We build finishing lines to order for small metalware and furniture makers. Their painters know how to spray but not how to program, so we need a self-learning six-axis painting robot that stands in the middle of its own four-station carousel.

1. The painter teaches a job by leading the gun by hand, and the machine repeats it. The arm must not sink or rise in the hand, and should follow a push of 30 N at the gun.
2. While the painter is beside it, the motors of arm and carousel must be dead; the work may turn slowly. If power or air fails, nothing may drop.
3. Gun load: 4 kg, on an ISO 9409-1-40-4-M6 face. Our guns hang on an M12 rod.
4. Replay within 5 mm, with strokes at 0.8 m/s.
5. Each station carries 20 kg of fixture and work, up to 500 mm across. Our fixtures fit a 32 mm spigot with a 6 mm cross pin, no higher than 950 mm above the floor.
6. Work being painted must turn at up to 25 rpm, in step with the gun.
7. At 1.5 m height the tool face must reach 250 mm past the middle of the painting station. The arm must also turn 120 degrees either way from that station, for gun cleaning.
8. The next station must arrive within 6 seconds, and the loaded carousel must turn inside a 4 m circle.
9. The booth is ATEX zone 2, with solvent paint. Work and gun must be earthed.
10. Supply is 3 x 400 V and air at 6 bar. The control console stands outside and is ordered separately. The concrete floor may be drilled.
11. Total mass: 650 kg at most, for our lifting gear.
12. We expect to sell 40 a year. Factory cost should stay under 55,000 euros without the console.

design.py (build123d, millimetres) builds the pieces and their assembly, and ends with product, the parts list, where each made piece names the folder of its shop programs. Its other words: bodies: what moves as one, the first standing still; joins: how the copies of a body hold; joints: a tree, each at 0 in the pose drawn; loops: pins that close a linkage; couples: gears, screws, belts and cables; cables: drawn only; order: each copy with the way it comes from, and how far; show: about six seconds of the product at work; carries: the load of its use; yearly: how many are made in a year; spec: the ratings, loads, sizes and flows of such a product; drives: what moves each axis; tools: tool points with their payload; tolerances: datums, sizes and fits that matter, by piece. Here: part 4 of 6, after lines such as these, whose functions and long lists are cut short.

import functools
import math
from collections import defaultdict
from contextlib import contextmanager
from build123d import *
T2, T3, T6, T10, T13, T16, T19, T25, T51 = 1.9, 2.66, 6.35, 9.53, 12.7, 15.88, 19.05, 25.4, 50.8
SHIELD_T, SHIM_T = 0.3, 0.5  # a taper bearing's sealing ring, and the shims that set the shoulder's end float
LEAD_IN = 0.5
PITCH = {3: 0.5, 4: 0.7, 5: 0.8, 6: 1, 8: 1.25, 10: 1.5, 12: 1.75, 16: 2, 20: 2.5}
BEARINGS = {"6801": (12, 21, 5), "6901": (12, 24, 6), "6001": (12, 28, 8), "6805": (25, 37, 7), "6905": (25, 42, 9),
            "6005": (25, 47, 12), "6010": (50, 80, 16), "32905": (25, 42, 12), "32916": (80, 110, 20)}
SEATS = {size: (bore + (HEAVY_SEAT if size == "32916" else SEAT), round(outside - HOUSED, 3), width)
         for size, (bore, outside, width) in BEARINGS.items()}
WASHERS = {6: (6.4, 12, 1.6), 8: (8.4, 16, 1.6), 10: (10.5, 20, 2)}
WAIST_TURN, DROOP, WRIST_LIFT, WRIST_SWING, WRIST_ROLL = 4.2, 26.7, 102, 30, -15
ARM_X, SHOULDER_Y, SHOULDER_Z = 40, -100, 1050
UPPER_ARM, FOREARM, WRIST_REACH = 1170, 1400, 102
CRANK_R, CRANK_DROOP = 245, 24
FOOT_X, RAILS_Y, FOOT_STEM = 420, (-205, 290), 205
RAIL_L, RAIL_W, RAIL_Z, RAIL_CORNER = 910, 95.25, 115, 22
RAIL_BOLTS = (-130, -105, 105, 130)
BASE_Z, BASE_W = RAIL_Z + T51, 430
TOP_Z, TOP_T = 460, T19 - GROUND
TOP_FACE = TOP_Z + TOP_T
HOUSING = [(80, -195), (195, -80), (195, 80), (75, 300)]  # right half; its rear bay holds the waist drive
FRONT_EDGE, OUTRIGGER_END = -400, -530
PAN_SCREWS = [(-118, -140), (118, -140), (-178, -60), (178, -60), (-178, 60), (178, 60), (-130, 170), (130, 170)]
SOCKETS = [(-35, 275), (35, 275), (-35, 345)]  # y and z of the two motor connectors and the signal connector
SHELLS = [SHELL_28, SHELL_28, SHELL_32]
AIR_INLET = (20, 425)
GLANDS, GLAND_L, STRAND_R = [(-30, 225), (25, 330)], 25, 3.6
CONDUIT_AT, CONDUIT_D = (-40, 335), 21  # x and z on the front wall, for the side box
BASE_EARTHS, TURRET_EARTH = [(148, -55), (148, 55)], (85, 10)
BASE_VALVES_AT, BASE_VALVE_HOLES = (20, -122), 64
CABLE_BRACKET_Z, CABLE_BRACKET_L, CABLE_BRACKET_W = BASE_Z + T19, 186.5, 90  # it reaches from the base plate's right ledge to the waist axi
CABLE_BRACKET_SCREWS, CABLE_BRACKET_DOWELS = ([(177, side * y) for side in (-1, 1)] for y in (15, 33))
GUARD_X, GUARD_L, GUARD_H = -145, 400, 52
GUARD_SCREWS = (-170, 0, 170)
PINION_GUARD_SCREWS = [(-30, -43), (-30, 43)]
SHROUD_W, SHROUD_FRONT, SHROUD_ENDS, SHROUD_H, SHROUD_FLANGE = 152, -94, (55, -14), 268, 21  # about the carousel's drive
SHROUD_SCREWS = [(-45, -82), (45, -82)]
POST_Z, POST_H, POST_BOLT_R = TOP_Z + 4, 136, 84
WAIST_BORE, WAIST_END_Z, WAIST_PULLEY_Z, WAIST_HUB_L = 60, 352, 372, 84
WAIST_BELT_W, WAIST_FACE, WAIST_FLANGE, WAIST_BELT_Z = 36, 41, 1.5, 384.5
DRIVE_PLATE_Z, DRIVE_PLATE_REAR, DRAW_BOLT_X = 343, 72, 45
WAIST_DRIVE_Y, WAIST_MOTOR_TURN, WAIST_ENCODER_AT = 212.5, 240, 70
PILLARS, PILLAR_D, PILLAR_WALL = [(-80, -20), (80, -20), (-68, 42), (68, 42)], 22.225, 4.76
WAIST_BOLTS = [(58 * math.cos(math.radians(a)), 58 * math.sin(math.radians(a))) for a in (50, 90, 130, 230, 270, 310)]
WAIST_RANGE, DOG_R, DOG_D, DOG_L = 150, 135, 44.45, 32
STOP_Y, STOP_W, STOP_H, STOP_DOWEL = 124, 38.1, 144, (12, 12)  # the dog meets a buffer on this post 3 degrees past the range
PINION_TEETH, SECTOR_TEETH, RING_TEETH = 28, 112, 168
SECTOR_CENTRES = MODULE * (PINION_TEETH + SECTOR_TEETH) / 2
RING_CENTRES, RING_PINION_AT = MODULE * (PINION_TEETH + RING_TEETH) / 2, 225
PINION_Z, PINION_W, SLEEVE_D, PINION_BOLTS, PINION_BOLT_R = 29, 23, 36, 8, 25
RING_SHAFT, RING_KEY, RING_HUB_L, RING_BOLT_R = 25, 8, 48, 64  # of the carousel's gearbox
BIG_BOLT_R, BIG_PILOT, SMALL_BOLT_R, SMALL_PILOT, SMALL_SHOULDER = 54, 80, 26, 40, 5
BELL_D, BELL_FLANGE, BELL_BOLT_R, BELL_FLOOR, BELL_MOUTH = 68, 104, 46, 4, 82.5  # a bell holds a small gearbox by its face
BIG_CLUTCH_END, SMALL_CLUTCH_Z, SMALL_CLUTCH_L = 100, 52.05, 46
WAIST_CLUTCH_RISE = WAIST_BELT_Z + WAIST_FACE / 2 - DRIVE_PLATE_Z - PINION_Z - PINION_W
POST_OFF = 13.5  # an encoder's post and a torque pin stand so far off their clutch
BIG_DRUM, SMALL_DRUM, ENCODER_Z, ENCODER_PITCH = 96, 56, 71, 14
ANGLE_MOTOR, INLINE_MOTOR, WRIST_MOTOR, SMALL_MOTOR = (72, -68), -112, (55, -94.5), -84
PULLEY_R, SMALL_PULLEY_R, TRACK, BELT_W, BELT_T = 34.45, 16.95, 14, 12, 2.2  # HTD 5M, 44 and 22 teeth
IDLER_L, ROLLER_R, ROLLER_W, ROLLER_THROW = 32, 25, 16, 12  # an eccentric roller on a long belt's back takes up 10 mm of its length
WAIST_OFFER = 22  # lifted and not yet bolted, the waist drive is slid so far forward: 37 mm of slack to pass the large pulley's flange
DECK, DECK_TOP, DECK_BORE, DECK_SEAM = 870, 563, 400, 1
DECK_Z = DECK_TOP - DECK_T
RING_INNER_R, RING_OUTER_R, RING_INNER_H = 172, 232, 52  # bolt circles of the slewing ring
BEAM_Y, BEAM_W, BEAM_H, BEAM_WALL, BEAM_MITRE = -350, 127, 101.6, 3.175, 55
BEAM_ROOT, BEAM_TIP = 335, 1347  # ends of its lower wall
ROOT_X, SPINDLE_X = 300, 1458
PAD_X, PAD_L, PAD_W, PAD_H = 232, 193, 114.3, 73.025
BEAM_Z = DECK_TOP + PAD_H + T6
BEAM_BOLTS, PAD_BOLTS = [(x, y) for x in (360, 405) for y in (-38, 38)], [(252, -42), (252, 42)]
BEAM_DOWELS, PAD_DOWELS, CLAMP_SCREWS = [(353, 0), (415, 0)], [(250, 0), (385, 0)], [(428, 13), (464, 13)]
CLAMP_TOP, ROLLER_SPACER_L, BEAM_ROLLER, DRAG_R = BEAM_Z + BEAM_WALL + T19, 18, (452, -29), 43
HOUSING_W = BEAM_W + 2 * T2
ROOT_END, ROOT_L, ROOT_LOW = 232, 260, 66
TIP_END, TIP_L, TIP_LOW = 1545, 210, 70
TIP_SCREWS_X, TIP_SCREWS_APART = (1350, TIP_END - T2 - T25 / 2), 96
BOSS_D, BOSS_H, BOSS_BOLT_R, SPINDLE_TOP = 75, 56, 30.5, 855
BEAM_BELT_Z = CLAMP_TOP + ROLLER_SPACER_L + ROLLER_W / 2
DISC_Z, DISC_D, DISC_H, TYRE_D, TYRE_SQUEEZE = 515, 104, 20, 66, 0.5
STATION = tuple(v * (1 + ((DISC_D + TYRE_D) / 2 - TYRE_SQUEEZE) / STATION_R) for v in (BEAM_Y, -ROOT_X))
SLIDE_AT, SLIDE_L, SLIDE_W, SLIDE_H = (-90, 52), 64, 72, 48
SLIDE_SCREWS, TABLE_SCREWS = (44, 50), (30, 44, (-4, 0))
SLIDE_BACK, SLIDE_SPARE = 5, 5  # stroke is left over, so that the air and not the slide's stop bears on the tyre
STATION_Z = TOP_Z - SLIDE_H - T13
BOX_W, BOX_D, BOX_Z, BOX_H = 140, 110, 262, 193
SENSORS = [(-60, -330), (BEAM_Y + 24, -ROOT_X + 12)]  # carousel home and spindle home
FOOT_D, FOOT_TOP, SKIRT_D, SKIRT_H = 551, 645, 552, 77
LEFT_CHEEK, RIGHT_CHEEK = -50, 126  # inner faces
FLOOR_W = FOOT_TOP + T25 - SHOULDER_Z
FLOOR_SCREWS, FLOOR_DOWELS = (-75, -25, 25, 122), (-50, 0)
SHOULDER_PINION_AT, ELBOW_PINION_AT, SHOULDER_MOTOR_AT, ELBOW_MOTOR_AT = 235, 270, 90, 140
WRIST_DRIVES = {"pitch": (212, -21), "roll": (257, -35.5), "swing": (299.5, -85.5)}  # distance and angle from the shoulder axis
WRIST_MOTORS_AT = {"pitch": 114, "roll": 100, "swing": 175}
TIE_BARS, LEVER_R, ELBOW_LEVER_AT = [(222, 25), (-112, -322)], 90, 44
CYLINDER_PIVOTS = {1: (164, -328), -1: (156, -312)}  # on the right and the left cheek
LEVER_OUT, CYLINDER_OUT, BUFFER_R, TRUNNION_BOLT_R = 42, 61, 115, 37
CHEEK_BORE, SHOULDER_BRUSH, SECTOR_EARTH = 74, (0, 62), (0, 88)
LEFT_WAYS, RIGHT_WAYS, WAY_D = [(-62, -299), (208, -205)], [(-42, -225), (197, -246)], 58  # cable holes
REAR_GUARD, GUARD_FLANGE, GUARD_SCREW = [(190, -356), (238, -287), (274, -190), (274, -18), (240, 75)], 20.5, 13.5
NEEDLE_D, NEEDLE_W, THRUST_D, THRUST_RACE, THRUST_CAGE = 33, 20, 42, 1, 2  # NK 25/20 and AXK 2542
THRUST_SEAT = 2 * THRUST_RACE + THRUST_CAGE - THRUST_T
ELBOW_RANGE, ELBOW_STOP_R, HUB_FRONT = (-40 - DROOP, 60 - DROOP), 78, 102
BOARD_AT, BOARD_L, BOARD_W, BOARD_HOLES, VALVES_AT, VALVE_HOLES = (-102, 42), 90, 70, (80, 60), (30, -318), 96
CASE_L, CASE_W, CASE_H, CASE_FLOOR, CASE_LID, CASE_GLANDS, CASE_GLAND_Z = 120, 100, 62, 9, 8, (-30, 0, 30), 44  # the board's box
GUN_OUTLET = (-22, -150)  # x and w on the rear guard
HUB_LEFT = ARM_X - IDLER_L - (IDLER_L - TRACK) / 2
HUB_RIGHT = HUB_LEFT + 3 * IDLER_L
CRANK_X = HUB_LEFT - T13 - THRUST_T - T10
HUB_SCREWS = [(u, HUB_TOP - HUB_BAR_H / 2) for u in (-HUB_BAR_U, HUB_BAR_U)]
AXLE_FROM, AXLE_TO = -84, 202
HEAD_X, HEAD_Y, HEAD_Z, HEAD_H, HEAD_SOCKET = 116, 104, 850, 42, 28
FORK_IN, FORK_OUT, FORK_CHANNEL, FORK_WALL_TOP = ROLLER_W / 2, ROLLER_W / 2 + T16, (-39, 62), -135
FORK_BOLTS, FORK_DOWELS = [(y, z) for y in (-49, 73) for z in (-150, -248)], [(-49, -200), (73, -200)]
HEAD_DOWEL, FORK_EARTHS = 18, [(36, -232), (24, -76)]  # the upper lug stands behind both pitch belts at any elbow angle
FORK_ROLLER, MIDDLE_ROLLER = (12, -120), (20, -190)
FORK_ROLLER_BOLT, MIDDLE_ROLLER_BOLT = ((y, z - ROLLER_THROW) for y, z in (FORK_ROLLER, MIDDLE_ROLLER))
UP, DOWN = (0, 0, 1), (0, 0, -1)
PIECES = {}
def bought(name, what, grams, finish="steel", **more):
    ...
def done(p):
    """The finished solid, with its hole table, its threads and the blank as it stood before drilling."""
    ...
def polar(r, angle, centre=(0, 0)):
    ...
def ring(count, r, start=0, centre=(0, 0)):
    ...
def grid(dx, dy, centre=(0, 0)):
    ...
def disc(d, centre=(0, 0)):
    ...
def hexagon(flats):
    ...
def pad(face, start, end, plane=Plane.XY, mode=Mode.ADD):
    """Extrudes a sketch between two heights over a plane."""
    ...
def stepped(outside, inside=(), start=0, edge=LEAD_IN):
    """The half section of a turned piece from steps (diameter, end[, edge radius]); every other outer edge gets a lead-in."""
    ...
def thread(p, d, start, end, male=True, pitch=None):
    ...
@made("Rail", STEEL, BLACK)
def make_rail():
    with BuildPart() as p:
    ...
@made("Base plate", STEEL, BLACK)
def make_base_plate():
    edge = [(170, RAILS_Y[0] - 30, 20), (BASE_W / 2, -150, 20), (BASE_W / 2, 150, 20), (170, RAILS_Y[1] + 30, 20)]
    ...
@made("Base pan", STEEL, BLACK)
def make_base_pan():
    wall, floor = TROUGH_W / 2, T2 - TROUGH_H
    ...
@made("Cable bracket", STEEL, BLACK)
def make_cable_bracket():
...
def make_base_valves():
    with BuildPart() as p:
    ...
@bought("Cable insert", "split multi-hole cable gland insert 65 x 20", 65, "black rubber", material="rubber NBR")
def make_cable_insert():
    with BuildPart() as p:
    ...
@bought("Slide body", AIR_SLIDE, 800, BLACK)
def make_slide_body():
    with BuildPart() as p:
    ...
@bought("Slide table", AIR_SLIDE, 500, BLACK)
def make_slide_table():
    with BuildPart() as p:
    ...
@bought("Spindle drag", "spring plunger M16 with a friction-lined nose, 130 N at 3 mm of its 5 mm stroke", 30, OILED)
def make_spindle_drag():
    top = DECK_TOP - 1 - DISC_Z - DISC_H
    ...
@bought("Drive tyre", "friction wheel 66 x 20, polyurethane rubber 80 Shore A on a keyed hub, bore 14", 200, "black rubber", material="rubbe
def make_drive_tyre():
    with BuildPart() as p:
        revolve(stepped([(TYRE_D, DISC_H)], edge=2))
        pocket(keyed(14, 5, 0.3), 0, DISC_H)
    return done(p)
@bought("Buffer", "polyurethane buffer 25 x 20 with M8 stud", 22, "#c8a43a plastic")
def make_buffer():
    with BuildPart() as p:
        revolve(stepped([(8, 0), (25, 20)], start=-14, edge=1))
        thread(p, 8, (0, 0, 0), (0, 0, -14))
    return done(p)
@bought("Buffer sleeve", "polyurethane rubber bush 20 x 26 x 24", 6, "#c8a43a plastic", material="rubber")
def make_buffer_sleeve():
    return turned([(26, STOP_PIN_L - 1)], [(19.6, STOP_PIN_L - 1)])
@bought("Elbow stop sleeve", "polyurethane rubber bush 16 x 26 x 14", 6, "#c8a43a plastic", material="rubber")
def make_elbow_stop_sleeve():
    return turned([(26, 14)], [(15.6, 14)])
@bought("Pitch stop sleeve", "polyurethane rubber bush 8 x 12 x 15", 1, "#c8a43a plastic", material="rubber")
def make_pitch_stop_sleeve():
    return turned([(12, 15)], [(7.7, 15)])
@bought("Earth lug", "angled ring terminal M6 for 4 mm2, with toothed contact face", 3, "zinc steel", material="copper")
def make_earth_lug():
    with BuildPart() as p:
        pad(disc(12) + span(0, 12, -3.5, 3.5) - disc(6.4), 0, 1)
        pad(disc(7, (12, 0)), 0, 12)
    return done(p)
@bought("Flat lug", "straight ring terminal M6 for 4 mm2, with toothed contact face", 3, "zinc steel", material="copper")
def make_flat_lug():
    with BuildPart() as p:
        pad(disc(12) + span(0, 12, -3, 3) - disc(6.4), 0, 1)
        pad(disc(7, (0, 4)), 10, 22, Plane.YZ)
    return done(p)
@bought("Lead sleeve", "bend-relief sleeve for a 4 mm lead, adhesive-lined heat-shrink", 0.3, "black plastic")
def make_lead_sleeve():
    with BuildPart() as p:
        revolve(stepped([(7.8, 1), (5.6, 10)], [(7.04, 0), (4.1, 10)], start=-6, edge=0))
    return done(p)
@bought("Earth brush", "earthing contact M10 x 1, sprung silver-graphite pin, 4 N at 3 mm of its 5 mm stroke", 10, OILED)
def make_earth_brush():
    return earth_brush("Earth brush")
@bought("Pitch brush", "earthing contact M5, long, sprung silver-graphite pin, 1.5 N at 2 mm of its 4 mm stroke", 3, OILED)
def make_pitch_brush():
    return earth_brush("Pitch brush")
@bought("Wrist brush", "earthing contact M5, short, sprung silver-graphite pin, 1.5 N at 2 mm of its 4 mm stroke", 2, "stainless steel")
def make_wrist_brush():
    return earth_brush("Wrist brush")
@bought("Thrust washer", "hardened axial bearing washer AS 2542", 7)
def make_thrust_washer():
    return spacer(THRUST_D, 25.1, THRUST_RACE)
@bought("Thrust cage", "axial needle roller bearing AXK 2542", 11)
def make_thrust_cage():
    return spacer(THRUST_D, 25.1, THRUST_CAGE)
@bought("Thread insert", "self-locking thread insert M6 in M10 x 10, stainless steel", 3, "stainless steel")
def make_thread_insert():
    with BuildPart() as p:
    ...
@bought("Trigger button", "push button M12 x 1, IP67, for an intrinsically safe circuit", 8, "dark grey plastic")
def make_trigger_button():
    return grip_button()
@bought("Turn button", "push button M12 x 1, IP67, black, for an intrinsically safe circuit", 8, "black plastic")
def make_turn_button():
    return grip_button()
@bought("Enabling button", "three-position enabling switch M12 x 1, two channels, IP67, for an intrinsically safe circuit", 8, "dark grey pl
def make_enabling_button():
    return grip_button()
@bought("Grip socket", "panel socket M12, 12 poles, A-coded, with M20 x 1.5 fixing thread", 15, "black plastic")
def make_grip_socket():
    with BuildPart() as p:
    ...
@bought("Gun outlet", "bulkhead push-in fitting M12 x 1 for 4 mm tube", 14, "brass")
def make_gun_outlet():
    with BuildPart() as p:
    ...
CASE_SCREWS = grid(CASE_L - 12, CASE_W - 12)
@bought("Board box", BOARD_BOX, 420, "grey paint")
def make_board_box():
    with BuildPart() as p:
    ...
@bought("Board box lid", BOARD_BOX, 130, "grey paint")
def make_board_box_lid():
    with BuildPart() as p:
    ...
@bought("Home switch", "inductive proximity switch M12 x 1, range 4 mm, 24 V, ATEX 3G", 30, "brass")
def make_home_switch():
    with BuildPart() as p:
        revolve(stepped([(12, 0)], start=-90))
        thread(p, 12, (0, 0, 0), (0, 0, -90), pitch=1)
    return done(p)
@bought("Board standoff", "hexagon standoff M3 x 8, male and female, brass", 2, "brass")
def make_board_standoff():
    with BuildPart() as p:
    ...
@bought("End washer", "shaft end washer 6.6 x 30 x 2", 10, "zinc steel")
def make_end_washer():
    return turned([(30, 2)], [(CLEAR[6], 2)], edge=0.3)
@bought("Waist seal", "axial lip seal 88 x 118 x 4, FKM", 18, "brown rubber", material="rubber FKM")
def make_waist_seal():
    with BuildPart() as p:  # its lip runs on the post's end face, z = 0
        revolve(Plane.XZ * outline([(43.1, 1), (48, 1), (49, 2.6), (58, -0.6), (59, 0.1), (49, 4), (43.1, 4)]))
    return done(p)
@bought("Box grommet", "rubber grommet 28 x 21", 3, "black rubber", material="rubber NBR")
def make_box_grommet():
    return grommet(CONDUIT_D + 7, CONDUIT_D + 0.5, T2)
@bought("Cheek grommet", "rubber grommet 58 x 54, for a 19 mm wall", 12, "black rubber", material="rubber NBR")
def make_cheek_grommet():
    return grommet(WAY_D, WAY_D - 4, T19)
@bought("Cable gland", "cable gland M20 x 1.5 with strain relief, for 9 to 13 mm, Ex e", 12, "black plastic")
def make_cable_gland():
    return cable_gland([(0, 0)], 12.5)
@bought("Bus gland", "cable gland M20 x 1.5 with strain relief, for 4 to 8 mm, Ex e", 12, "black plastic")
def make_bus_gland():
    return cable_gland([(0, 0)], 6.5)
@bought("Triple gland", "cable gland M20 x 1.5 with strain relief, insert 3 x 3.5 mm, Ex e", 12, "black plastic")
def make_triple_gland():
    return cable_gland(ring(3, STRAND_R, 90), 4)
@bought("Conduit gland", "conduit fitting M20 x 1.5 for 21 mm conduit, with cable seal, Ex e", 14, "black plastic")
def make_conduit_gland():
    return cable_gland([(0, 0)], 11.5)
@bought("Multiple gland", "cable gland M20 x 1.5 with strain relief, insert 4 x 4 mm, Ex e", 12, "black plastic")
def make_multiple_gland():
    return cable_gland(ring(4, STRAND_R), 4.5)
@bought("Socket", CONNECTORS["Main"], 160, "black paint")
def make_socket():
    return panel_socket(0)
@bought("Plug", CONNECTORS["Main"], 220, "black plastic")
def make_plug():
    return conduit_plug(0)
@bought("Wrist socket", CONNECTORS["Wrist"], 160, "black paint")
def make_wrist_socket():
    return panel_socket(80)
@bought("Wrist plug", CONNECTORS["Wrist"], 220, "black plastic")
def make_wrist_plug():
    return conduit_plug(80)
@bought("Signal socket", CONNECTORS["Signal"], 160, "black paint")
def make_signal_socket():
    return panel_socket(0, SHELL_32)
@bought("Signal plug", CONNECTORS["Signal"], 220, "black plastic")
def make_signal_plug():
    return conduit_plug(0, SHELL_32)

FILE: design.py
@bought("Air inlet", "bulkhead air inlet M20 x 1.5 with G1/2 port, 6 bar", 70, "brass")
def make_air_inlet():
    with BuildPart() as p:
        revolve(stepped([(20, 0), (26, 24)], [(8, 8), (19, 24)], start=-14))
        pad(hexagon(27) - disc(20), 0, 8)
        thread(p, 20, (0, 0, 0), (0, 0, -14), pitch=1.5)
    return done(p)


# ======== Where each copy stands, on which body, and at which step it goes in

PLACES, AT, BODIES = defaultdict(list), {}, defaultdict(list)
STEPS, JOINS, JOINTS, COUPLES, LOOPS, DRIVES, PORTS = [[]], [], [], [], [], [], {}
STANDARDS = {"Cap screw": "ISO4762 M", "Button screw": "ISO7380 M", "Sunk screw": "ISO10642 M", "Set screw": "ISO4026 M", "Dowel": "ISO2338 ",
             "Spring pin": "spring pin ISO 8752 ", "Shoulder screw": "shoulder screw ISO 7379 ", "Thin nut": "ISO4035 M", "Clinch nut": "CLINCH M",
             "Lock nut": "ISO7040 M", "Washer": "ISO7089 M", "Bright screw": "ISO7380 M"}
FLIP = Rot(180, 0, 0)


def frame(origin, z, x=None):
    return Plane(origin, x_dir=x, z_dir=z).location


def point(at, *local):
    return [round(v, 3) for v in (at * Pos(*local or (0, 0, 0))).position]


def heading(at, local=UP):
    return [round(v, 6) for v in (at * Pos(*local)).position - at.position]

def standard(kind, *sizes):
    size = "x".join(map(str, sizes))
    entry = PIECES.setdefault(f"{kind} {size}", {"bought": STANDARDS[kind] + size})
    if kind in ("Spring pin", "Shoulder screw"):
        entry.update(finish="blackened steel", material="steel")
    if kind == "Bright screw":
        entry.update(finish="zinc steel")
    if kind == "Shoulder screw":
        d, length = SHOULDER_THREAD[sizes[0]]
        entry["threads"] = [{"male": True, "d": d, "pitch": PITCH[d], "from": [0, 0, 0], "to": [0, 0, -length]}]
    return f"{kind} {size}"


def copy(name, body, at):
    PLACES[name].append(at)
    label = f"{name}-{len(PLACES[name])}"
    AT[label] = at
    BODIES[body].append(label)
    return label


def step(labels, way, travel):
    STEPS[-1].append({"put": labels, "from": way, "travel": travel})
    return labels


def put(name, body, at, way=UP, travel=60):
    """One copy, which comes from way in its own axes."""
    return step([copy(name, body, at)], heading(at, way), travel)[0]


def put_unit(parts, at, way=UP, travel=60):
    return step([copy(name, body, at) for name, body in parts], heading(at, way), travel)


def put_many(name, body, at, points, travel):
    return step([copy(name, body, at * Pos(*xy)) for xy in points], heading(at), travel)


def screws(kind, size, length, body, at, points=((0, 0),), past=2, washer=False):
    """All are set with medium threadlocker, but those of the plastic covers, the board and the earth lugs."""
    if washer:
        put_many(standard("Washer", size), body, at, points, 10)
        at = at * Pos(0, 0, WASHERS[size][2])
    return put_many(standard(kind + " screw", size, length), body, at, points, length + 20 * (kind == "Shoulder") + past)


def join(a, b, how="press"):
    JOINS.append([a, b, how])


def cross_pin(size, length, body, at, hub, past=5):
    join(put(standard("Spring pin", size, length), body, at * frame((-length / 2, 0, 0), (1, 0, 0)), travel=length + past), hub)


def bearing(size, inner_body, outer_body, at, housing, way=UP, travel=0):
    """A bearing that stands on at and is pressed into its housing; gives its inner ring."""
    special = {"32905": ("taper roller bearing 32905", 65), "6010": ("sealed deep-groove ball bearing 6010-2RZ C3, 16 kN static", 260),
               "32916": ("taper roller bearing 32916", 550)}
    for which in ("inner", "outer"):
        entry = PIECES[f"Bearing {size} {which}"] = {"bought": "BEARING " + size}
        if size in special:
            entry.update(bought=special[size][0], grams=special[size][1] / 2, finish="steel")
    inner, outer = put_unit([(f"Bearing {size} inner", inner_body), (f"Bearing {size} outer", outer_body)], at, way, travel or BEARINGS[size][2] + 12)
    join(outer, housing)
    return inner


def bearing_pair(size, inner_body, outer_body, at, housing, heights, between):
    """Two bearings go into their housing from both ends, with a spacer between their inner rings."""
    bearing(size, inner_body, outer_body, at * Pos(0, 0, heights[0]), housing, DOWN)
    put(between, inner_body, at * Pos(0, 0, heights[0] + BEARINGS[size][2]))
    bearing(size, inner_body, outer_body, at * Pos(0, 0, heights[1]), housing)


def spherical(name, inner_body, outer_body, at, housing):
    """A spherical plain bearing about at, pressed into its housing up to a shoulder."""
    join(put_unit([(name + " inner", inner_body), (name + " outer", outer_body)], at, travel=35)[1], housing)


def fit(shaft, rings):
    for inner in rings:
        join(inner, shaft)
    return shaft


@contextmanager
def group(name, way, travel, *then):
    """A sub-assembly that is built aside, and then comes from way, or leaves its place along way and then."""
    STEPS.append([])
    yield
    steps = STEPS.pop()
    moves = {"path": [[v * travel for v in way], *then]} if then else {"from": list(way), "travel": travel}
    STEPS[-1] += [{"group": name, "steps": steps}, {"put": ["@" + name], **moves}]


def hinge(name, on, moves, at, **more):
    JOINTS.append({"name": name, "type": "hinge", "on": on, "moves": moves, "at": point(at), "axis": heading(at), **more})


def hang_belt(name, body, at):
    label = copy(name, body, at)
    STEPS[-1].append({"put": [label], "in_place": "threaded"})
    return label


def belted(label, follows, drive, wheels):
    COUPLES.append({"follows": follows, "drive": drive, "between": wheels, "belt": label})


def lay_belt(name, body, at, follows, drive, wheels):
    belted(hang_belt(name, body, at), follows, drive, wheels)


# At the joint: rated and peak Nm (motor x ratio x 0.9, or limited to what clutch, belt or tyre bear), degrees a second
RATINGS = {"waist": (340, 640, 60), "shoulder": (430, 640, 50), "elbow": (430, 640, 50), "pitch": (13, 16, 180), "swing": (12, 16, 180),
           "roll": (8, 12, 180), "carousel": (640, 1150, 22.5), "spindle": (15, 15, 180)}
# Each of these motors turns with every joint that its drive passes, from the shoulder on; only the last is named
TURNS_WITH = {"elbow": "shoulder", "pitch": "elbow", "swing": "pitch", "roll": "swing"}


def gearmotor(axis, on, at, gearbox, phase=0):
    """Screws a gearbox to a plate or into a bell at at, and its servo to the gearbox; gives the output shaft."""
    _, ratio, watts, face = GEARBOXES[gearbox]
    _, _, circle, screw, *_, length = SERVOS[watts]
    motor, rotor, drive = at * face.location, axis + " rotor", axis + " drive"
    _, coupling, output = step([copy(gearbox + " case", on, at), copy(gearbox + " input", rotor, motor),
                                copy(gearbox + " output", drive, at * Rot(0, 0, phase))], heading(at, DOWN), 120)
    if watts == 750:
        screws("Cap", 8, 25, on, at * Pos(0, 0, -10) * FLIP, ring(4, RING_BOLT_R if axis == "carousel" else BIG_BOLT_R, 45), -INLINE_MOTOR)
    else:
        screws("Sunk", 5, 12, on, at * Pos(0, 0, BELL_FLOOR), ring(4, SMALL_BOLT_R, 45), 30)
    servo = put_unit([(f"Servo {watts} stator", on), (f"Servo {watts} rotor", rotor)], motor, DOWN, 40)
    screws("Cap", screw, 16, on, motor * Pos(0, 0, -8) * FLIP, ring(4, circle / 2, 45), length + 30)
    hinge(drive, on, drive, at)
    hinge(rotor, on, rotor, motor)
    COUPLES.append({"follows": rotor, "drive": drive, "ratio": ratio, "between": [coupling, output], "unit": True})
    rated, peak, speed = RATINGS[axis]
    DRIVES.append({"joint": axis, "by": servo, "rated": rated, "peak": peak, "speed": speed, "brake": axis != "spindle"})
    if axis in TURNS_WITH:
        DRIVES[-1]["with"] = TURNS_WITH[axis]
    lead = ACROSS if axis in ("carousel", "spindle") else Pos(-8, 0, 8)  # the arm's servos have angled plugs
    PORTS[axis + " motor"] = on, motor * Pos(*servo_plug(watts)) * lead
    return output


def encoder_head(axis, on, at, drum):
    """The joint's encoder reads the arm's side of the clutch; it stands on the x axis of at."""
    post = at * Pos(drum / 2 + POST_OFF, 0, 0)
    put("Encoder post", on, post * Pos(0, 0, T19))
    put("Encoder head", on, post * Pos(0, 0, ENCODER_Z))
    screws("Cap", 5, 70, on, post * Pos(0, 0, ENCODER_Z + 10), grid(0, ENCODER_PITCH))
    PORTS[axis + " encoder"] = on, post * frame((7, 0, ENCODER_Z + 5), (1, 0, 0))


def torque_pin(on, at, drum, plate):
    """It stands on the x axis of at, and keeps a clutch's cylinder from turning."""
    join(put(standard("Dowel", 10, 90), on, at * Pos(drum / 2 + POST_OFF, 0, 9), travel=20), plate)


def clutch(name, axis, on, at, lug, drum, end):
    """Hub and drum stand at at, the cylinder at lug; gives the drum."""
    body = axis + " drive"
    PORTS[axis + " clutch"] = on, lug * clutch_port(drum, end).location
    return step([copy(name, body, at), copy(name + " hub", body, at), copy(name + " cylinder", on, lug)], heading(at), 60)[0]


def arm_clutch(axis, on, output, lug, wheel, rise=0):
    """The clutch goes on the gearbox's shaft with its pinion or pulley and its code ring; gives that wheel."""
    at, body = AT[output] * Pos(0, 0, rise), axis + " drive"
    with group(axis + " clutch", heading(at), BIG_CLUTCH_END - PINION_Z + 5 + 2 * rise):
        drum = clutch("Arm clutch", axis, on, at, lug * Pos(0, 0, rise), BIG_DRUM, BIG_CLUTCH_END)
        join(put("Arm encoder ring", body, at * Pos(0, 0, ENCODER_Z + 1), DOWN), drum)
        label = put(wheel, body, at * Pos(0, 0, PINION_Z), DOWN)
        screws("Cap", 6, 25, body, at * Pos(0, 0, PINION_Z + 7) * FLIP, ring(PINION_BOLTS, PINION_BOLT_R), 2 + 3 * rise)
    end_screw(body, at * Pos(0, 0, BIG_CLUTCH_END))
    return label


def end_screw(body, at, length=12):
    put("End washer", body, at, travel=10)
    screws("Button", 6, length, body, at * Pos(0, 0, 2))


def meshing(angle, teeth):
    """How a pinion at that angle from its wheel is turned, so that the teeth interleave."""
    return angle + 180 + (0.5 + angle * teeth / 360 % 1) * 360 / PINION_TEETH


TURRET = Rot(0, 0, WAIST_TURN)
ARM = TURRET * Pos(ARM_X, SHOULDER_Y, SHOULDER_Z)
ACROSS = Plane.YZ.location
ELBOW = ARM * Pos(0, 0, UPPER_ARM) * ACROSS
FORE = ELBOW * Rot(0, 0, 180 + DROOP) * FLIP
BLOCK = ARM * Pos(0, 0, UPPER_ARM) * Rot(DROOP, 0, 0) * Pos(0, -FOREARM, 0) * Rot(90 - WRIST_LIFT, 0, 0)
WRIST = BLOCK * frame((0, 0, 0), (1, 0, 0), UP)
SWUNG = BLOCK * Rot(0, 0, WRIST_SWING)
NOSE = SWUNG * Pos(0, 0, WRIST_REACH) * Rot(90, 0, 0)
TOOL = NOSE * Rot(0, 0, WRIST_ROLL)
UP_TRACKS = {"pitch": -IDLER_L, "roll": 0, "swing": IDLER_L}
FORE_TRACKS = {"pitch": -IDLER_L - TRACK, "roll": OUTER_TRACK, "swing": IDLER_L + TRACK}
WHEELS = {}


def side(x, at=(0, 0), facing=1, angle=0):
    """A place in the turret: x across it, (u, w) from the shoulder axis, z to the right or left, and its x axis at an angle."""
    return TURRET * frame((x, SHOULDER_Y + at[0], SHOULDER_Z + at[1]), (facing, 0, 0), (0, *polar(1, angle)))


def both_sides(at, distance):
    return [at * Pos(0, 0, distance), at * FLIP * Pos(0, 0, distance)]


def clinch_nuts(sheet, body, at, inner, points):
    """Inside two facing walls, inner from the middle plane at."""
    for flip, wall in zip((1, -1), both_sides(at, -inner)):
        for nut in put_many(standard("Clinch nut", 5), body, wall, [(x, flip * y) for x, y in points], 10):
            join(nut, sheet)


def wall_screws(length, body, at, outer, points, kind="Button"):
    for flip, wall in zip((1, -1), both_sides(at, outer)):
        screws(kind, 5, length, body, wall, [(x, flip * y) for x, y in points])


def tensioner(name, body, at, way=UP, kind="Tensioner"):
    """A key turns its hub about the screw or stud, which stands toward -x of at, and then clamps it."""
    put_unit([(kind + " hub", body), (kind + " roller", name)], at, way, 30)
    hinge(name, body, name, at)


LUG_ENDS = {"Earth lug": Pos(12, 0, 12), "Flat lug": Pos(22, 0, 4) * ACROSS}
SLEEVED = ("elbow earth", "forearm earth")  # the lead between these lugs bends with every stroke of the elbow


def earth_lug(name, body, at, kind="Earth lug", travel=320, screwed=True):
    lug = put(kind, body, at, travel=travel)  # on a masked, bare spot
    if screwed:
        screws("Cap", 6, 10, body, at * Pos(0, 0, 1), past=travel - 10)
    PORTS[name] = body, at * LUG_ENDS[kind]
    if name in SLEEVED:
        join(put("Lead sleeve", *PORTS[name], travel=10), lug, "glue")


def build_base():
    top = Pos(0, 0, TOP_FACE)
    plate = put("Base plate", "base", Pos(0, 0, BASE_Z))
    walls = [put(name, "base", Pos(0, 0, BASE_Z + T19), travel=300) for name in ("Right wall", "Left wall")]
    lid = put("Top plate", "base", Pos(0, 0, TOP_Z))
    for a, b in [walls] + [(wall, other) for wall in walls for other in (plate, lid)]:
        join(a, b, "weld")  # MAG, from outside; the top plate, clamped flat, by 4 mm stitches 40 long at 120, which pull its seats 0.2 at most
    put("Pinion guard", "base", top * ROUND_PINION)
    screws("Button", 5, 10, "base", top * ROUND_PINION * Pos(0, 0, T2), PINION_GUARD_SCREWS, 70)
    join(put(standard("Dowel", 6, 16), "base", top * Pos(0, STOP_Y, -8) * Pos(*STOP_DOWEL), travel=20), lid)
    put("Stop post", "base", top * Pos(0, STOP_Y))
    screws("Cap", 16, 40, "base", Pos(0, STOP_Y, TOP_Z) * FLIP, past=280)
    for at in both_sides(top * Pos(0, STOP_Y, STOP_H - DOG_L / 2) * ACROSS, STOP_W / 2):
        put("Buffer", "base", at, travel=20)
    for name, at in zip(("base earth", "bonding"), BASE_EARTHS):
        earth_lug(name, "base", Pos(*at, TOP_Z) * FLIP)
    valves = Pos(*BASE_VALVES_AT, TOP_Z) * FLIP
    put("Base valves", "base", valves, travel=300)
    screws("Cap", 5, 16, "base", valves * Pos(0, 0, 6), grid(0, BASE_VALVE_HOLES), 280)

    fit(lid, put_many(standard("Dowel", 10, 30), "base", top * Pos(0, 0, -15), POST_DOWELS + INNER_DOWELS, 20))
    fit(lid, put_many(standard("Dowel", 8, 24), "base", Pos(0, 0, TOP_Z - 9), ring(2, RING_BOLT_R, 0, RING_PINION), 35))
    with group("waist", UP, 150):
        post = put("Waist post", "base", Pos(0, 0, POST_Z))
        cones = [bearing("32916", "turret", "base", Pos(0, 0, POST_Z + z), post, way) for z, way in ((0, DOWN), (POST_H - 20, UP))]
        seal = put("Waist seal", "turret", Pos(0, 0, POST_Z + POST_H))
        fit(put("Waist shaft", "turret", TURRET * Pos(0, 0, WAIST_END_Z), travel=260), cones + [seal])
    screws("Cap", 10, 30, "base", top * Pos(0, 0, 16), ring(6, POST_BOLT_R))
    sleeve = put("Waist spacer", "turret", Pos(0, 0, WAIST_PULLEY_Z + WAIST_HUB_L), DOWN, 310)
    join(put("Waist seal", "turret", Pos(0, 0, POST_Z) * FLIP, travel=310), sleeve)
    STEPS[-1].append({"put": [copy("Waist key", "turret", TURRET * Pos(0, 0, WAIST_END_Z))], "path": [heading(TURRET, (20, 0, 0)), [0, 0, -290]]})
    wheel = put("Waist pulley", "turret", TURRET * Pos(0, 0, WAIST_PULLEY_Z), DOWN, 290)
    put("Waist nut", "turret", Pos(0, 0, WAIST_PULLEY_Z - 13), DOWN, 220)
    join(put("Cable bush", "turret", Pos(0, 0, WAIST_END_Z), DOWN, 220), "Waist shaft-1")
    hinge("waist", "base", "turret", top, range=[-WAIST_RANGE - WAIST_TURN, WAIST_RANGE - WAIST_TURN])

    mount = Pos(0, WAIST_DRIVE_Y, DRIVE_PLATE_Z)
    with group("waist drive", (0, -1, 0), WAIST_OFFER, [0, WAIST_OFFER, 0], [0, 0, -310]):
        lug = mount * Rot(0, 0, WAIST_ENCODER_AT + 90)
        torque_pin("base", lug, BIG_DRUM, put("Drive plate", "base", mount))
        output = gearmotor("waist", "base", mount * Rot(0, 0, WAIST_MOTOR_TURN), "Waist gearbox")
        strap = hang_belt("Waist belt", "base", Pos(0, 0, WAIST_BELT_Z))  # before the clutch's lug shuts the way; it comes up hanging on the drive
        pinion = arm_clutch("waist", "base", output, lug, "Waist drive pulley", WAIST_CLUTCH_RISE)
        encoder_head("waist", "base", mount * Rot(0, 0, WAIST_ENCODER_AT), BIG_DRUM)
        put_many("Drive pillar", "base", mount * Pos(0, 0, T19), PILLARS, 110)
    screws("Cap", 10, 130, "base", mount * Rot(0, 180, 0), PILLARS, washer=True)
    belted(strap, "waist drive", "waist", [pinion, wheel])
    screws("Cap", 8, 35, "base", frame((0, HOUSING[-1][1], DRIVE_PLATE_Z + T19 / 2), (0, 1, 0), (1, 0, 0)), grid(2 * DRAW_BOLT_X, 0))
    for wall in (hatch_plane(1).location, hatch_plane(-1).location):
        put("Hatch", "base", wall)
        screws("Button", 5, 8, "base", wall * Pos(0, 0, T2), HATCH_SCREWS)

    for (y, z), (_, pitch, *_, screw), names in zip(SOCKETS, SHELLS, (("Socket", "Plug"), ("Wrist socket", "Wrist plug"), ("Signal socket", "Signal plug"))):
        wall = Pos(HOUSING[1][0], y, z) * ACROSS
        put_unit([(name, "base") for name in names], wall)
        screws("Cap", screw, 10, "base", wall * Pos(0, 0, 4), grid(pitch, pitch))
    put("Air inlet", "base", Pos(HOUSING[1][0], *AIR_INLET) * ACROSS)
    for name, (y, z) in zip(("Cable gland", "Multiple gland"), GLANDS):
        put(name, "base", Pos(-HOUSING[1][0], y, z) * ACROSS * FLIP)
    put("Conduit gland", "base", frame((CONDUIT_AT[0], HOUSING[0][1], CONDUIT_AT[1]), (0, -1, 0)))
    for at, target in zip(SENSORS, (DECK_Z, DISC_Z)):
        put("Home switch", "base", Pos(*at, target - 2), travel=100)
        put(standard("Thin nut", 12, 1), "base", top * Pos(*at), travel=80)

    ledge = Pos(0, 0, CABLE_BRACKET_Z)
    with group("cable bracket", UP, 8, [-30, 0, 0], [0, 0, -80]):
        bracket = put("Cable bracket", "base", ledge)
        fit(bracket, put_many(standard("Dowel", 6, 16), "base", ledge * Pos(0, 0, 10) * FLIP, CABLE_BRACKET_DOWELS, 20))
        join(put("Cable insert", "base", ledge * Pos(0, 0, T13)), bracket)  # its holes stand under the upper insert's in the middle of the waist's range
    screws("Cap", 6, 30, "base", Pos(0, 0, BASE_Z) * FLIP, CABLE_BRACKET_SCREWS)


def build_feet():
    put("Base pan", "base", Pos(0, 0, BASE_Z - T2), DOWN)
    screws("Button", 5, 10, "base", Pos(0, 0, BASE_Z - T2) * Rot(0, 180, 0), PAN_SCREWS)
    for y in RAILS_Y:
        put("Rail", "base", Pos(0, y, RAIL_Z), DOWN)
        screws("Cap", 12, 40, "base", Pos(0, y, BASE_Z + T19), [(x, 0) for x in RAIL_BOLTS])
        for x in (-FOOT_X, FOOT_X):
            put_unit([("Foot pad", "base"), ("Foot stem", "base")], Pos(x, y), DOWN, 100)
            put(standard("Thin nut", 20), "base", Pos(x, y, BASE_Z))


def build_carousel_drives():
    top = Pos(0, 0, TOP_FACE)
    with group("slewing ring", UP, 160):  # the gear ring lies on the press's anvil for its dowels, so that no force passes the balls
        _, wheel = put_unit([("Slewing inner ring", "base"), ("Slewing gear ring", "carousel")], top)
        fit(wheel, put_many(standard("Dowel", 10, 30), "carousel", Pos(0, 0, DECK_Z - 15), OUTER_DOWELS, 20))
    screws("Cap", 12, 70, "base", top * Pos(0, 0, RING_INNER_H), ring(8, RING_INNER_R, 22.5))
    hinge("carousel", "base", "carousel", top * Pos(0, 0, 30))
    for at in RING_BRUSHES:
        put("Earth brush", "base", Pos(*at, TOP_Z + PINION_Z) * FLIP, travel=40)
    mount = Pos(*RING_PINION, TOP_Z) * Rot(0, 0, 180)
    shaft = AT[gearmotor("carousel", "base", mount, "Carousel gearbox", meshing(RING_PINION_AT, RING_TEETH))]
    pinion = put("Carousel pinion", "carousel drive", shaft * Pos(0, 0, PINION_Z))
    end_screw("carousel drive", shaft * Pos(0, 0, PINION_Z + RING_HUB_L))
    COUPLES.append({"follows": "carousel drive", "drive": "carousel", "ratio": -RING_TEETH / PINION_TEETH, "between": [pinion, wheel]})
    put("Drive shroud", "base", Pos(*RING_PINION, TOP_Z), (0, -1, 0), 280)
    screws("Button", 5, 10, "base", Pos(*RING_PINION, TOP_Z - T2) * Rot(0, 180, 0), SHROUD_SCREWS, SHROUD_H)

    mount, slide = Pos(*STATION, STATION_Z), Pos(*STATION, TOP_Z) * AIMED * Pos(*SLIDE_AT)
    put_unit([("Slide body", "base"), ("Slide table", "station")], slide, DOWN)
    screws("Cap", 6, 30, "base", slide * Pos(0, 0, TOP_T), grid(*SLIDE_SCREWS), washer=True)
    JOINTS.append({"name": "station", "type": "slide", "on": "base", "moves": "station", "at": point(slide, 0, 0, -25),
                   "axis": heading(slide, (-1, 0, 0)), "range": [-SLIDE_SPARE, SLIDE_BACK]})
    DRIVES.append({"joint": "station", "by": ["Slide body-1", "Slide table-1"], "rated": 490, "peak": 590, "speed": 100})
    with group("station", DOWN, 150):
        put("Station plate", "station", mount)
        put("Spindle bell", "station", mount * Pos(0, 0, T13) * Rot(0, 0, 45))
        screws("Cap", 6, 25, "station", mount * FLIP, ring(4, BELL_BOLT_R))
        gearmotor("spindle", "station", Pos(*STATION, DISC_Z - SMALL_SHOULDER), "Spindle gearbox")
        with group("side box", DOWN, 200):
            join(put("Side box", "station", Pos(*STATION, BOX_Z)), put("Box back", "station", Pos(*STATION, BOX_Z), (0, 1, 0), 120), "weld")  # TIG
        for x, y, way in BOX_SCREWS:
            screws("Button", 5, 10, "station", mount * frame((x, y, T13 / 2), (0, way, 0)))
        put("Box grommet", "station", Pos(STATION[0] + BOX_W / 2 - T2, STATION[1], box_cable_z()) * ACROSS)
    screws("Cap", 6, 20, "station", slide * Pos(0, 0, -SLIDE_H - T13) * FLIP, grid(*TABLE_SCREWS))
    put("Drive tyre", "spindle drive", Pos(*STATION, DISC_Z))
    end_screw("spindle drive", Pos(*STATION, DISC_Z + DISC_H))
    put("Gear guard", "base", Pos(GUARD_X, FRONT_EDGE, TOP_Z), (0, -1, 0))
    screws("Button", 5, 10, "base", frame((GUARD_X, FRONT_EDGE - T2, TOP_Z + T19 / 2), (0, -1, 0), (1, 0, 0)), [(x, 0) for x in GUARD_SCREWS])


def on_beam(k, x, z):
    return Rot(0, 0, 90 * k) * Pos(x, BEAM_Y, z)


def build_root(k):
    on, root, along = "carousel", f"root shaft {k + 1}", functools.partial(on_beam, k)
    put("Spindle drag", on, along(ROOT_X + DRAG_R, DISC_Z + DISC_H), travel=35)
    fit(f"Deck-{k // 2 + 1}", put_many(standard("Dowel", 8, 24), on, along(0, DECK_TOP - 13), PAD_DOWELS, 20))
    with group(f"pad {k + 1}", UP, 80):
        block = put("Pad", on, along(ROOT_X, DECK_TOP))
        rings = [bearing("6005", root, on, along(ROOT_X, DECK_TOP + z), block, way) for z, way in ((1, DOWN), (PAD_H - 12, UP))]
        fit(put("Root shaft", root, along(ROOT_X, DISC_Z), DOWN, 150), rings)
    friction = put("Friction disc", root, along(ROOT_X, DISC_Z), DOWN, 25)
    cross_pin(5, 60, root, along(ROOT_X, DISC_Z + DISC_H / 2), friction, 25)
    put("Root spacer", root, along(ROOT_X, DECK_TOP + PAD_H), travel=80)
    put("Root plate", on, along(ROOT_X, BEAM_Z - T6), travel=80)
    screws("Cap", 10, 90, on, along(0, BEAM_Z), PAD_BOLTS)


def build_beam(k):
    """Beam 4 stands at the painting station, where the tyre drives its spindle."""
    on, root, along = "carousel", f"root shaft {k + 1}", functools.partial(on_beam, k)
    spindle = "spindle" if k == 3 else f"spindle {k + 1}"
    wheels = [put("Belt pulley", root, along(ROOT_X, BEAM_BELT_Z))]
    cross_pin(5, 60, root, AT[wheels[0]], wheels[0])
    middle = along(0, BEAM_Z) * Plane.XZ.location
    with group(f"beam {k + 1}", UP, 25, heading(middle, (120, 0, 0))):  # it slides in under the pulley, and is let down into the pad
        clinch_nuts(put("Beam", on, along(BEAM_ROOT, BEAM_Z)), on, middle, BEAM_W / 2 - BEAM_WALL, BEAM_SIDE_SCREWS[:-1])
        plate = put("Clamp plate", on, along(ROOT_X, BEAM_Z + BEAM_WALL), (-1, 0, 0), 150)
        wall_screws(16, on, middle, BEAM_W / 2, CLAMP_SCREWS, "Sunk")
        fit(plate, put_many(standard("Dowel", 8, 40), on, along(0, CLAMP_TOP - 43), BEAM_DOWELS, 50))
    screws("Cap", 10, 120, on, along(0, CLAMP_TOP), BEAM_BOLTS)
    roller = along(BEAM_ROLLER[0], BEAM_BELT_Z) * Pos(0, BEAM_ROLLER[1])
    put("Roller spacer", on, roller * Pos(-ROLLER_THROW, 0, CLAMP_TOP - BEAM_BELT_Z))
    tensioner(f"beam roller {k + 1}", on, roller)
    screws("Cap", 6, 50, on, roller * Pos(-ROLLER_THROW, 0, ROLLER_W / 2))
    roof = BEAM_Z + BEAM_H
    put("Tip plate", on, along(SPINDLE_X, roof))
    screws("Cap", 8, 20, on, along(0, roof + T6), INNER_TIP_SCREWS)
    put_many(standard("Lock nut", 8), on, along(0, roof - BEAM_WALL) * FLIP, INNER_TIP_SCREWS, 15)
    with group(f"boss {k + 1}", UP, 90):
        boss = put("Spindle boss", on, along(SPINDLE_X, roof + T6))
        rings = [bearing("6005", spindle, on, along(SPINDLE_X, roof + T6 + z), boss, way) for z, way in ((1, DOWN), (BOSS_H - 12, UP))]
        fit(put("Spindle", spindle, along(SPINDLE_X, BOSS_TOP), travel=140), rings)
        cross_pin(6, 40, spindle, along(SPINDLE_X, SPINDLE_TOP - 22), f"Spindle-{k + 1}")
        put("Earth brush", on, AT[boss] * frame((-SEATS["6005"][0] / 2, 0, BOSS_H / 2), (-1, 0, 0)), travel=30)
    screws("Cap", 6, 20, on, along(SPINDLE_X, roof - BEAM_WALL) * FLIP, ring(4, BOSS_BOLT_R, 45))
    wheels.append(put("Belt pulley", spindle, along(SPINDLE_X, BEAM_BELT_Z), DOWN))
    cross_pin(5, 60, spindle, AT[wheels[1]], wheels[1])
    hinge(root, on, root, along(ROOT_X, DECK_TOP + PAD_H / 2))
    hinge(spindle, on, spindle, along(SPINDLE_X, BOSS_TOP - BOSS_H / 2))
    lay_belt("Beam belt", on, along(ROOT_X, BEAM_BELT_Z), root, spindle, wheels)
    put("Root housing", on, along(ROOT_END, BEAM_Z), travel=120)
    with group(f"tip housing {k + 1}", DOWN, 120):
        join(put("Tip housing", on, along(TIP_END, roof) * Rot(0, 180, 0)), put("Tip bar", on, along(TIP_SCREWS_X[1], roof - T10)), "weld")  # TIG
    screws("Cap", 8, 16, on, along(0, roof + T6), OUTER_TIP_SCREWS)
    wall_screws(8, on, middle, HOUSING_W / 2, BEAM_SIDE_SCREWS[:-1])
    wall_screws(16, on, middle, HOUSING_W / 2, BEAM_SIDE_SCREWS[-1:])
    if spindle == "spindle":  # the tyre drives whichever beam stands there, and none while it is drawn back
        COUPLES.append({"follows": "spindle drive", "drive": root, "between": ["Drive tyre-1", f"Friction disc-{k + 1}"], "friction": True})


def build_carousel():
    for half in range(2):
        with group(f"deck {half + 1}", UP, 130):
            put("Deck", "carousel", Pos(0, 0, DECK_Z) * Rot(0, 0, 180 * half))
            for k in (2 * half, 2 * half + 1):
                build_root(k)
    screws("Cap", 12, 35, "carousel", Pos(0, 0, DECK_TOP), OUTER_BOLTS)


def shims(body, x, out):
    """On a trunnion, behind its ball bearing; they are picked for 0.05 to 0.1 of end float, and nothing pushes the cheeks apart."""
    put("Shoulder shim", body, side(x - out * SHIM_T, facing=out), travel=100)


def build_shoulder():
    arm = "upper arm"
    sector = put("Shoulder sector", arm, side(HUB_RIGHT))
    put("Shoulder trunnion", arm, side(HUB_RIGHT + T19))
    put("Shoulder shaft", arm, side(AXLE_FROM, angle=SHOULDER_LEVER_AT + 90), DOWN, 120)
    earth_lug("sector earth", arm, side(HUB_RIGHT, SECTOR_EARTH, -1, 90), travel=30)
    screws("Sunk", 8, 30, arm, side(HUB_RIGHT, facing=-1), ring(6, TRUNNION_BOLT_R))
    fit(sector, put_many(standard("Dowel", 8, 24), arm, side(HUB_RIGHT + 5), TRUNNION_DOWELS, 30))
    for axis in ("swing", "roll", "pitch"):
        at, idler = side(ARM_X + UP_TRACKS[axis] + TRACK / 2), axis + " shoulder idler"
        _, WHEELS[idler] = put_unit([("Idler sleeve", arm), ("Idler pulley", idler)], at, DOWN, 190)
        hinge(idler, arm, idler, at)
        hang_belt(axis.capitalize() + " belt", "turret", side(ARM_X + UP_TRACKS[axis] + TRACK))
    step([copy("Hub bar", arm, ARM * Pos(HUB_LEFT - ARM_X, u, w)) for u, w in HUB_SCREWS], list(UP), 60)
    put("Hub plate", arm, side(HUB_LEFT - T13), DOWN, 100)
    screws("Sunk", 12, 35, arm, side(HUB_RIGHT + T19), HUB_SCREWS)
    screws("Sunk", 12, 30, arm, side(HUB_LEFT - T13, facing=-1, angle=180), HUB_SCREWS)
    for name, z in (("Thrust washer", 0), ("Thrust cage", THRUST_RACE), ("Thrust washer", THRUST_RACE + THRUST_CAGE)):
        put(name, arm, side(HUB_LEFT - T13 + THRUST_SEAT - z, facing=-1), travel=80)
    shims(arm, RIGHT_CHEEK, 1)


def build_crank(output, lug):
    """The crank goes into the left cheek, and its pinion after it."""
    with group("crank", heading(side(0)), 130):
        hub = put("Crank trunnion", "crank", side(CRANK_X - T13, facing=-1, angle=180))
        shims("crank", LEFT_CHEEK, -1)
        join(put("Needle bearing", "crank", side(AXLE_FROM - 1), travel=75), hub)
        put("Needle spacer", "crank", side(AXLE_FROM - 1 + NEEDLE_W))
        join(put("Needle bearing", "crank", side(CRANK_X + T10 - NEEDLE_W)), hub)
        put("Elbow sector", "crank", side(CRANK_X - T13))
        crank = put("Crank", "crank", side(CRANK_X))
        fit(crank, put_many(standard("Dowel", 8, 30), "crank", side(CRANK_X + T10 - LEAD_IN - 30), TRUNNION_DOWELS, 35))
        screws("Sunk", 8, 30, "crank", side(CRANK_X + T10 - LEAD_IN), ring(6, TRUNNION_BOLT_R))
        join(put("Crank pin", "crank", side(CRANK_X, polar(CRANK_R, 180 + CRANK_DROOP)), DOWN), crank)
        stop = side(CRANK_X, polar(ELBOW_STOP_R, 180 + CRANK_DROOP))
        fit(put("Elbow stop pin", "crank", stop), [crank, put("Elbow stop sleeve", "crank", stop * Pos(0, 0, T10))])
    pinion = arm_clutch("elbow", "turret", output, lug, "Pinion")
    COUPLES.append({"follows": "elbow drive", "drive": "crank", "ratio": -SECTOR_TEETH / PINION_TEETH, "between": [pinion, "Elbow sector-1"]})


def wrist_places(axis, face, out):
    """Of a wrist drive's gearbox, torque pin and encoder; square to the belt, the encoder keeps its gap as the drive slides."""
    at, angle = polar(*WRIST_DRIVES[axis]), WRIST_DRIVES[axis][1]
    return [side(face, at, -out, turn) for turn in (WRIST_MOTORS_AT[axis], angle + 270, angle + 90)]

def build_wrist_drive(axis, face, out, plate):
    at, (mount, lug, _) = polar(*WRIST_DRIVES[axis]), wrist_places(axis, face, out)
    put("Wrist bell", "turret", side(face, at, -out, bell_turn(axis)), DOWN)
    screws("Cap", 6, 30, "turret", side(face - out * T19, at, -out, bell_turn(axis)), ring(4, BELL_BOLT_R, 45), washer=True)
    gearmotor(axis, "turret", mount * Pos(0, 0, SMALL_CLUTCH_Z - SMALL_SHOULDER), "Wrist gearbox")
    torque_pin("turret", lug, SMALL_DRUM, plate)
    if axis != "swing":  # their pulleys face inward and take a belt at any time; the swing clutch goes on through its belt
        build_wrist_clutch(axis, face, out)


def build_wrist_clutch(axis, face, out):
    drive, (mount, lug, encoder) = axis + " drive", wrist_places(axis, face, out)
    end = Pos(0, 0, SMALL_CLUTCH_Z + SMALL_CLUTCH_L)
    seated = Pos(0, 0, SMALL_CLUTCH_Z) if axis == "swing" else end * FLIP
    with group(axis + " clutch", heading(mount), SMALL_CLUTCH_L + 5):
        WHEELS[drive] = clutch("Wrist clutch", axis, "turret", mount * seated, lug * seated, SMALL_DRUM, SMALL_CLUTCH_L)
        join(put("Wrist encoder ring", drive, mount * Pos(0, 0, ENCODER_Z + 1), DOWN if axis == "swing" else UP), WHEELS[drive])
    end_screw(drive, mount * end)
    encoder_head(axis, "turret", encoder, SMALL_DRUM)


def build_cheek(name, x, out, axis, body, trunnion, pinion_at, motor_at, wrist_axes):
    """A cheek with its bearing and drives; out is 1 on the right and -1 on the left. Gives the main gearbox's shaft and its clutch's lug."""
    face = x + out * T19
    with group(name.lower(), heading(side(0, facing=out)), 130):
        plate = put(name, "turret", side(x))
        join(bearing("6010", body, "turret", side(x, facing=out), plate, DOWN), trunnion)
        stop = side(face, polar(BUFFER_R, pinion_at), -out)
        fit(put("Stop pin", "turret", stop, DOWN), [plate, put("Buffer sleeve", "turret", stop * Pos(0, 0, T19))])
        put_many("Cheek grommet", "turret", side(min(x, face)), RIGHT_WAYS if out > 0 else LEFT_WAYS, 30)
        put("Cylinder boss", "turret", side(face, CYLINDER_PIVOTS[out], out))
        screws("Cap", 12, 35, "turret", side(x, CYLINDER_PIVOTS[out], -out))
        if out > 0:
            step([copy("Tie bar", "turret", side(LEFT_CHEEK, at)) for at in TIE_BARS], heading(side(0), DOWN), 200)
            screws("Cap", 10, 35, "turret", side(face), TIE_BARS)
        mount = side(face, polar(SECTOR_CENTRES, pinion_at), -out, motor_at)
        output = gearmotor(axis, "turret", mount, "Arm gearbox", out * (motor_at - meshing(pinion_at, SECTOR_TEETH)))
        encoder_head(axis, "turret", mount * Rot(0, 0, 180), BIG_DRUM)
        lug = side(face, polar(SECTOR_CENTRES, pinion_at), -out, motor_at + 90)
        torque_pin("turret", lug, BIG_DRUM, plate)
        for wrist in wrist_axes:
            build_wrist_drive(wrist, face, out, plate)
        if body == "crank":
            build_crank(output, lug)
    outside = side(face, facing=out, angle=90 - 90 * out)
    for u in FLOOR_DOWELS:
        join(put(standard("Dowel", 8, 24), "turret", side(x - out * 10, (u, FLOOR_W + T25 / 2), out), travel=35), "Turret floor-1")
    screws("Cap", 10, 30, "turret", outside, [(out * u, FLOOR_W + T25 / 2) for u in FLOOR_SCREWS])
    return output, lug


def build_balancer(axis, body, x, out, lever_at):
    lever = put("Balancer lever", body, side(x + out * LEVER_OUT, facing=out, angle=lever_at), travel=25)
    cross_pin(8, 60, body, side(x + out * (LEVER_OUT + T19 / 2), angle=lever_at + 90), lever)
    pivot, eye, middle = CYLINDER_PIVOTS[out], polar(LEVER_R, lever_at), x + out * (CYLINDER_OUT + 10)
    length = math.dist(eye, pivot)
    aim = math.degrees(math.atan2(eye[1] - pivot[1], eye[0] - pivot[0]))
    at, barrel, rod = side(middle, pivot, angle=aim) * frame((0, 0, 0), (1, 0, 0), UP), axis + " balancer", axis + " piston"
    step([copy("Balancer barrel", barrel, at), copy("Balancer rod", rod, at * Pos(0, 0, length))], heading(AT[lever]), 120)
    screws("Shoulder", 16, 20, "turret", side(x + out * CYLINDER_OUT, pivot, out))
    screws("Shoulder", 16, 20, body, side(x + out * (LEVER_OUT + T19), eye, out))
    hinge(barrel, "turret", barrel, side(middle, pivot))
    JOINTS.append({"name": rod, "type": "slide", "on": barrel, "moves": rod, "at": point(at, 0, 0, 235), "axis": heading(at)})
    LOOPS.append({"between": [rod, body], "at": point(side(middle, eye)), "axis": heading(side(0))})
    PORTS[barrel] = barrel, at * Rot(0, 0, 90) * frame((44, 0, 39), (1, 0, 0))


def build_turret():
    foot = TURRET * Pos(0, 0, FOOT_TOP - T19)
    fit("Waist shaft-1", put_many(standard("Dowel", 10, 90), "turret", foot * Pos(0, 0, T19 + 2 * T25 - 90), WAIST_DOWELS, 30))
    with group("turret foot", UP, 150):
        put("Turret foot", "turret", foot)
        put("Waist dog", "turret", foot * Pos(0, -DOG_R, -DOG_L), DOWN)
        screws("Cap", 12, 50, "turret", foot * Pos(0, -DOG_R, -DOG_L) * FLIP)
        put("Turret skirt", "turret", TURRET * Pos(0, 0, FOOT_TOP - SKIRT_H), travel=90)
        for x, y in ring(6, SKIRT_D / 2 + T2, 25):
            screws("Button", 5, 10, "turret", foot * frame((x, y, T19 / 2), (x, y, 0)))
    put("Turret riser", "turret", foot * Pos(0, 0, T19), travel=80)
    put("Turret floor", "turret", foot * Pos(0, 0, T19 + T25))
    screws("Cap", 12, 90, "turret", foot * Pos(0, 0, T19 + 2 * T25), WAIST_BOLTS)
    join(put("Cable insert", "turret", foot * Pos(0, 0, T19 + 2 * T25)), "Turret floor-1")
    earth_lug("turret earth", "turret", foot * Pos(*TURRET_EARTH, T19 + 2 * T25))

    right = build_cheek("Right cheek", RIGHT_CHEEK, 1, "shoulder", "upper arm", "Shoulder trunnion-1", SHOULDER_PINION_AT, SHOULDER_MOTOR_AT, ("roll", "swing"))
    with group("shoulder", heading(side(0), DOWN), 300):
        build_shoulder()
    build_wrist_clutch("swing", RIGHT_CHEEK + T19, 1)
    put("Earth brush", "turret", side(HUB_RIGHT + T19, SHOULDER_BRUSH), travel=40)
    pinion = arm_clutch("shoulder", "turret", *right, "Pinion")
    COUPLES.append({"follows": "shoulder drive", "drive": "shoulder", "ratio": SECTOR_TEETH / PINION_TEETH, "between": [pinion, "Shoulder sector-1"]})
    build_cheek("Left cheek", LEFT_CHEEK, -1, "elbow", "crank", "Crank trunnion-1", ELBOW_PINION_AT, ELBOW_MOTOR_AT, ("pitch",))
    screws("Cap", 10, 35, "turret", side(LEFT_CHEEK - T19, facing=-1), [(u, -w) for u, w in TIE_BARS])
    hinge("shoulder", "turret", "upper arm", side(RIGHT_CHEEK + 7), range=[-45, 45])
    hinge("crank", "turret", "crank", side(LEFT_CHEEK - 7))  # its stop keeps shoulder plus elbow between -69 and 47
    for axis in WRIST_DRIVES:
        drive, idler = axis + " drive", axis + " shoulder idler"
        belted(axis.capitalize() + " belt-1", drive, idler, [WHEELS[drive], WHEELS[idler]])
    build_balancer("shoulder", "upper arm", RIGHT_CHEEK, 1, SHOULDER_LEVER_AT)
    build_balancer("elbow", "crank", LEFT_CHEEK, -1, ELBOW_LEVER_AT)

    valves, board = side(LEFT_CHEEK - T19, VALVES_AT, -1, 180), side(LEFT_CHEEK - T19, BOARD_AT, -1, 180)
    put("Valve island", "turret", valves)
    screws("Cap", 5, 16, "turret", valves * Pos(0, 0, 6), grid(VALVE_HOLES, 0))
    put("Board box", "turret", board)
    screws("Cap", 5, 16, "turret", board * Pos(0, 0, 6), grid(0, CASE_W + 14), CASE_H)
    for name, x in zip(("Triple gland", "Bus gland", "Triple gland"), CASE_GLANDS):
        put(name, "turret", board * frame((x, -CASE_W / 2, CASE_GLAND_Z), (0, -1, 0), (1, 0, 0)), travel=9)
    put_many("Board standoff", "turret", board * Pos(0, 0, CASE_FLOOR), grid(*BOARD_HOLES), CASE_H)
    put("Junction board", "turret", board * Pos(0, 0, CASE_FLOOR + 8) * Rot(0, 0, 180))
    screws("Cap", 3, 6, "turret", board * Pos(0, 0, CASE_FLOOR + 9.6), grid(*BOARD_HOLES), CASE_H)
    put("Board box lid", "turret", board * Pos(0, 0, CASE_H))
    screws("Cap", 4, 16, "turret", board * Pos(0, 0, CASE_H + CASE_LID), CASE_SCREWS)
    with group("rear guard", heading(TURRET, (0, 1, 0)), 120):
        fit(put("Rear guard", "turret", side(LEFT_CHEEK)), put_many(standard("Clinch nut", 5), "turret", side(LEFT_CHEEK + T3), REAR_GUARD_SCREWS, 10))
        outlet = side(GUN_OUTLET[0], (REAR_GUARD[2][0], GUN_OUTLET[1])) * ACROSS
        put("Gun outlet", "turret", outlet)
        put(standard("Thin nut", 12, 1), "turret", outlet * Pos(0, 0, -T3) * FLIP, travel=20)
    screws("Cap", 5, 25, "turret", side(LEFT_CHEEK - T19, facing=-1), [(u, -w) for u, w in REAR_GUARD_SCREWS])


def build_fork():
    """Both halves with the upper arm's tensioners; gives the near half and the far one."""
    arm, rollers, bolt = "upper arm", ELBOW * Pos(*FORK_ROLLER) * Rot(0, 0, 90), ELBOW * Pos(*FORK_ROLLER_BOLT)
    far = put("Far fork", arm, ELBOW)
    fit(far, put_many(standard("Dowel", 8, 24), arm, ELBOW * Pos(0, 0, FORK_IN - 12), FORK_DOWELS, 20))
    tensioner("roll arm roller", arm, ELBOW * Pos(*MIDDLE_ROLLER) * Rot(0, 0, 90))
    near = put("Near fork", arm, ELBOW)
    screws("Cap", 8, 45, arm, ELBOW * Pos(0, 0, -FORK_OUT) * FLIP, [(y, -z) for y, z in FORK_BOLTS])
    screws("Sunk", 6, 45, arm, ELBOW * Pos(*MIDDLE_ROLLER_BOLT, -FORK_OUT) * FLIP)
    for axis, at, head in zip(("swing", "pitch"), both_sides(rollers, FORK_OUT + ROLLER_W / 2), both_sides(bolt, FORK_OUT + ROLLER_W)):
        tensioner(axis + " arm roller", arm, at)
        screws("Cap", 6, 30, arm, head)
    for name, kind, at in zip(("fork earth", "elbow earth"), ("Flat lug", "Earth lug"), FORK_EARTHS):
        earth_lug(name, arm, ELBOW * frame((*at, -FORK_OUT), DOWN, (0, -1, 0)), kind, 30)
    for half, at in zip((far, near), HEAD_DOWELS):
        join(put(standard("Dowel", 10, 30), arm, ARM * Pos(*at, HEAD_Z + HEAD_SOCKET), DOWN, 20), half)
    return near, far
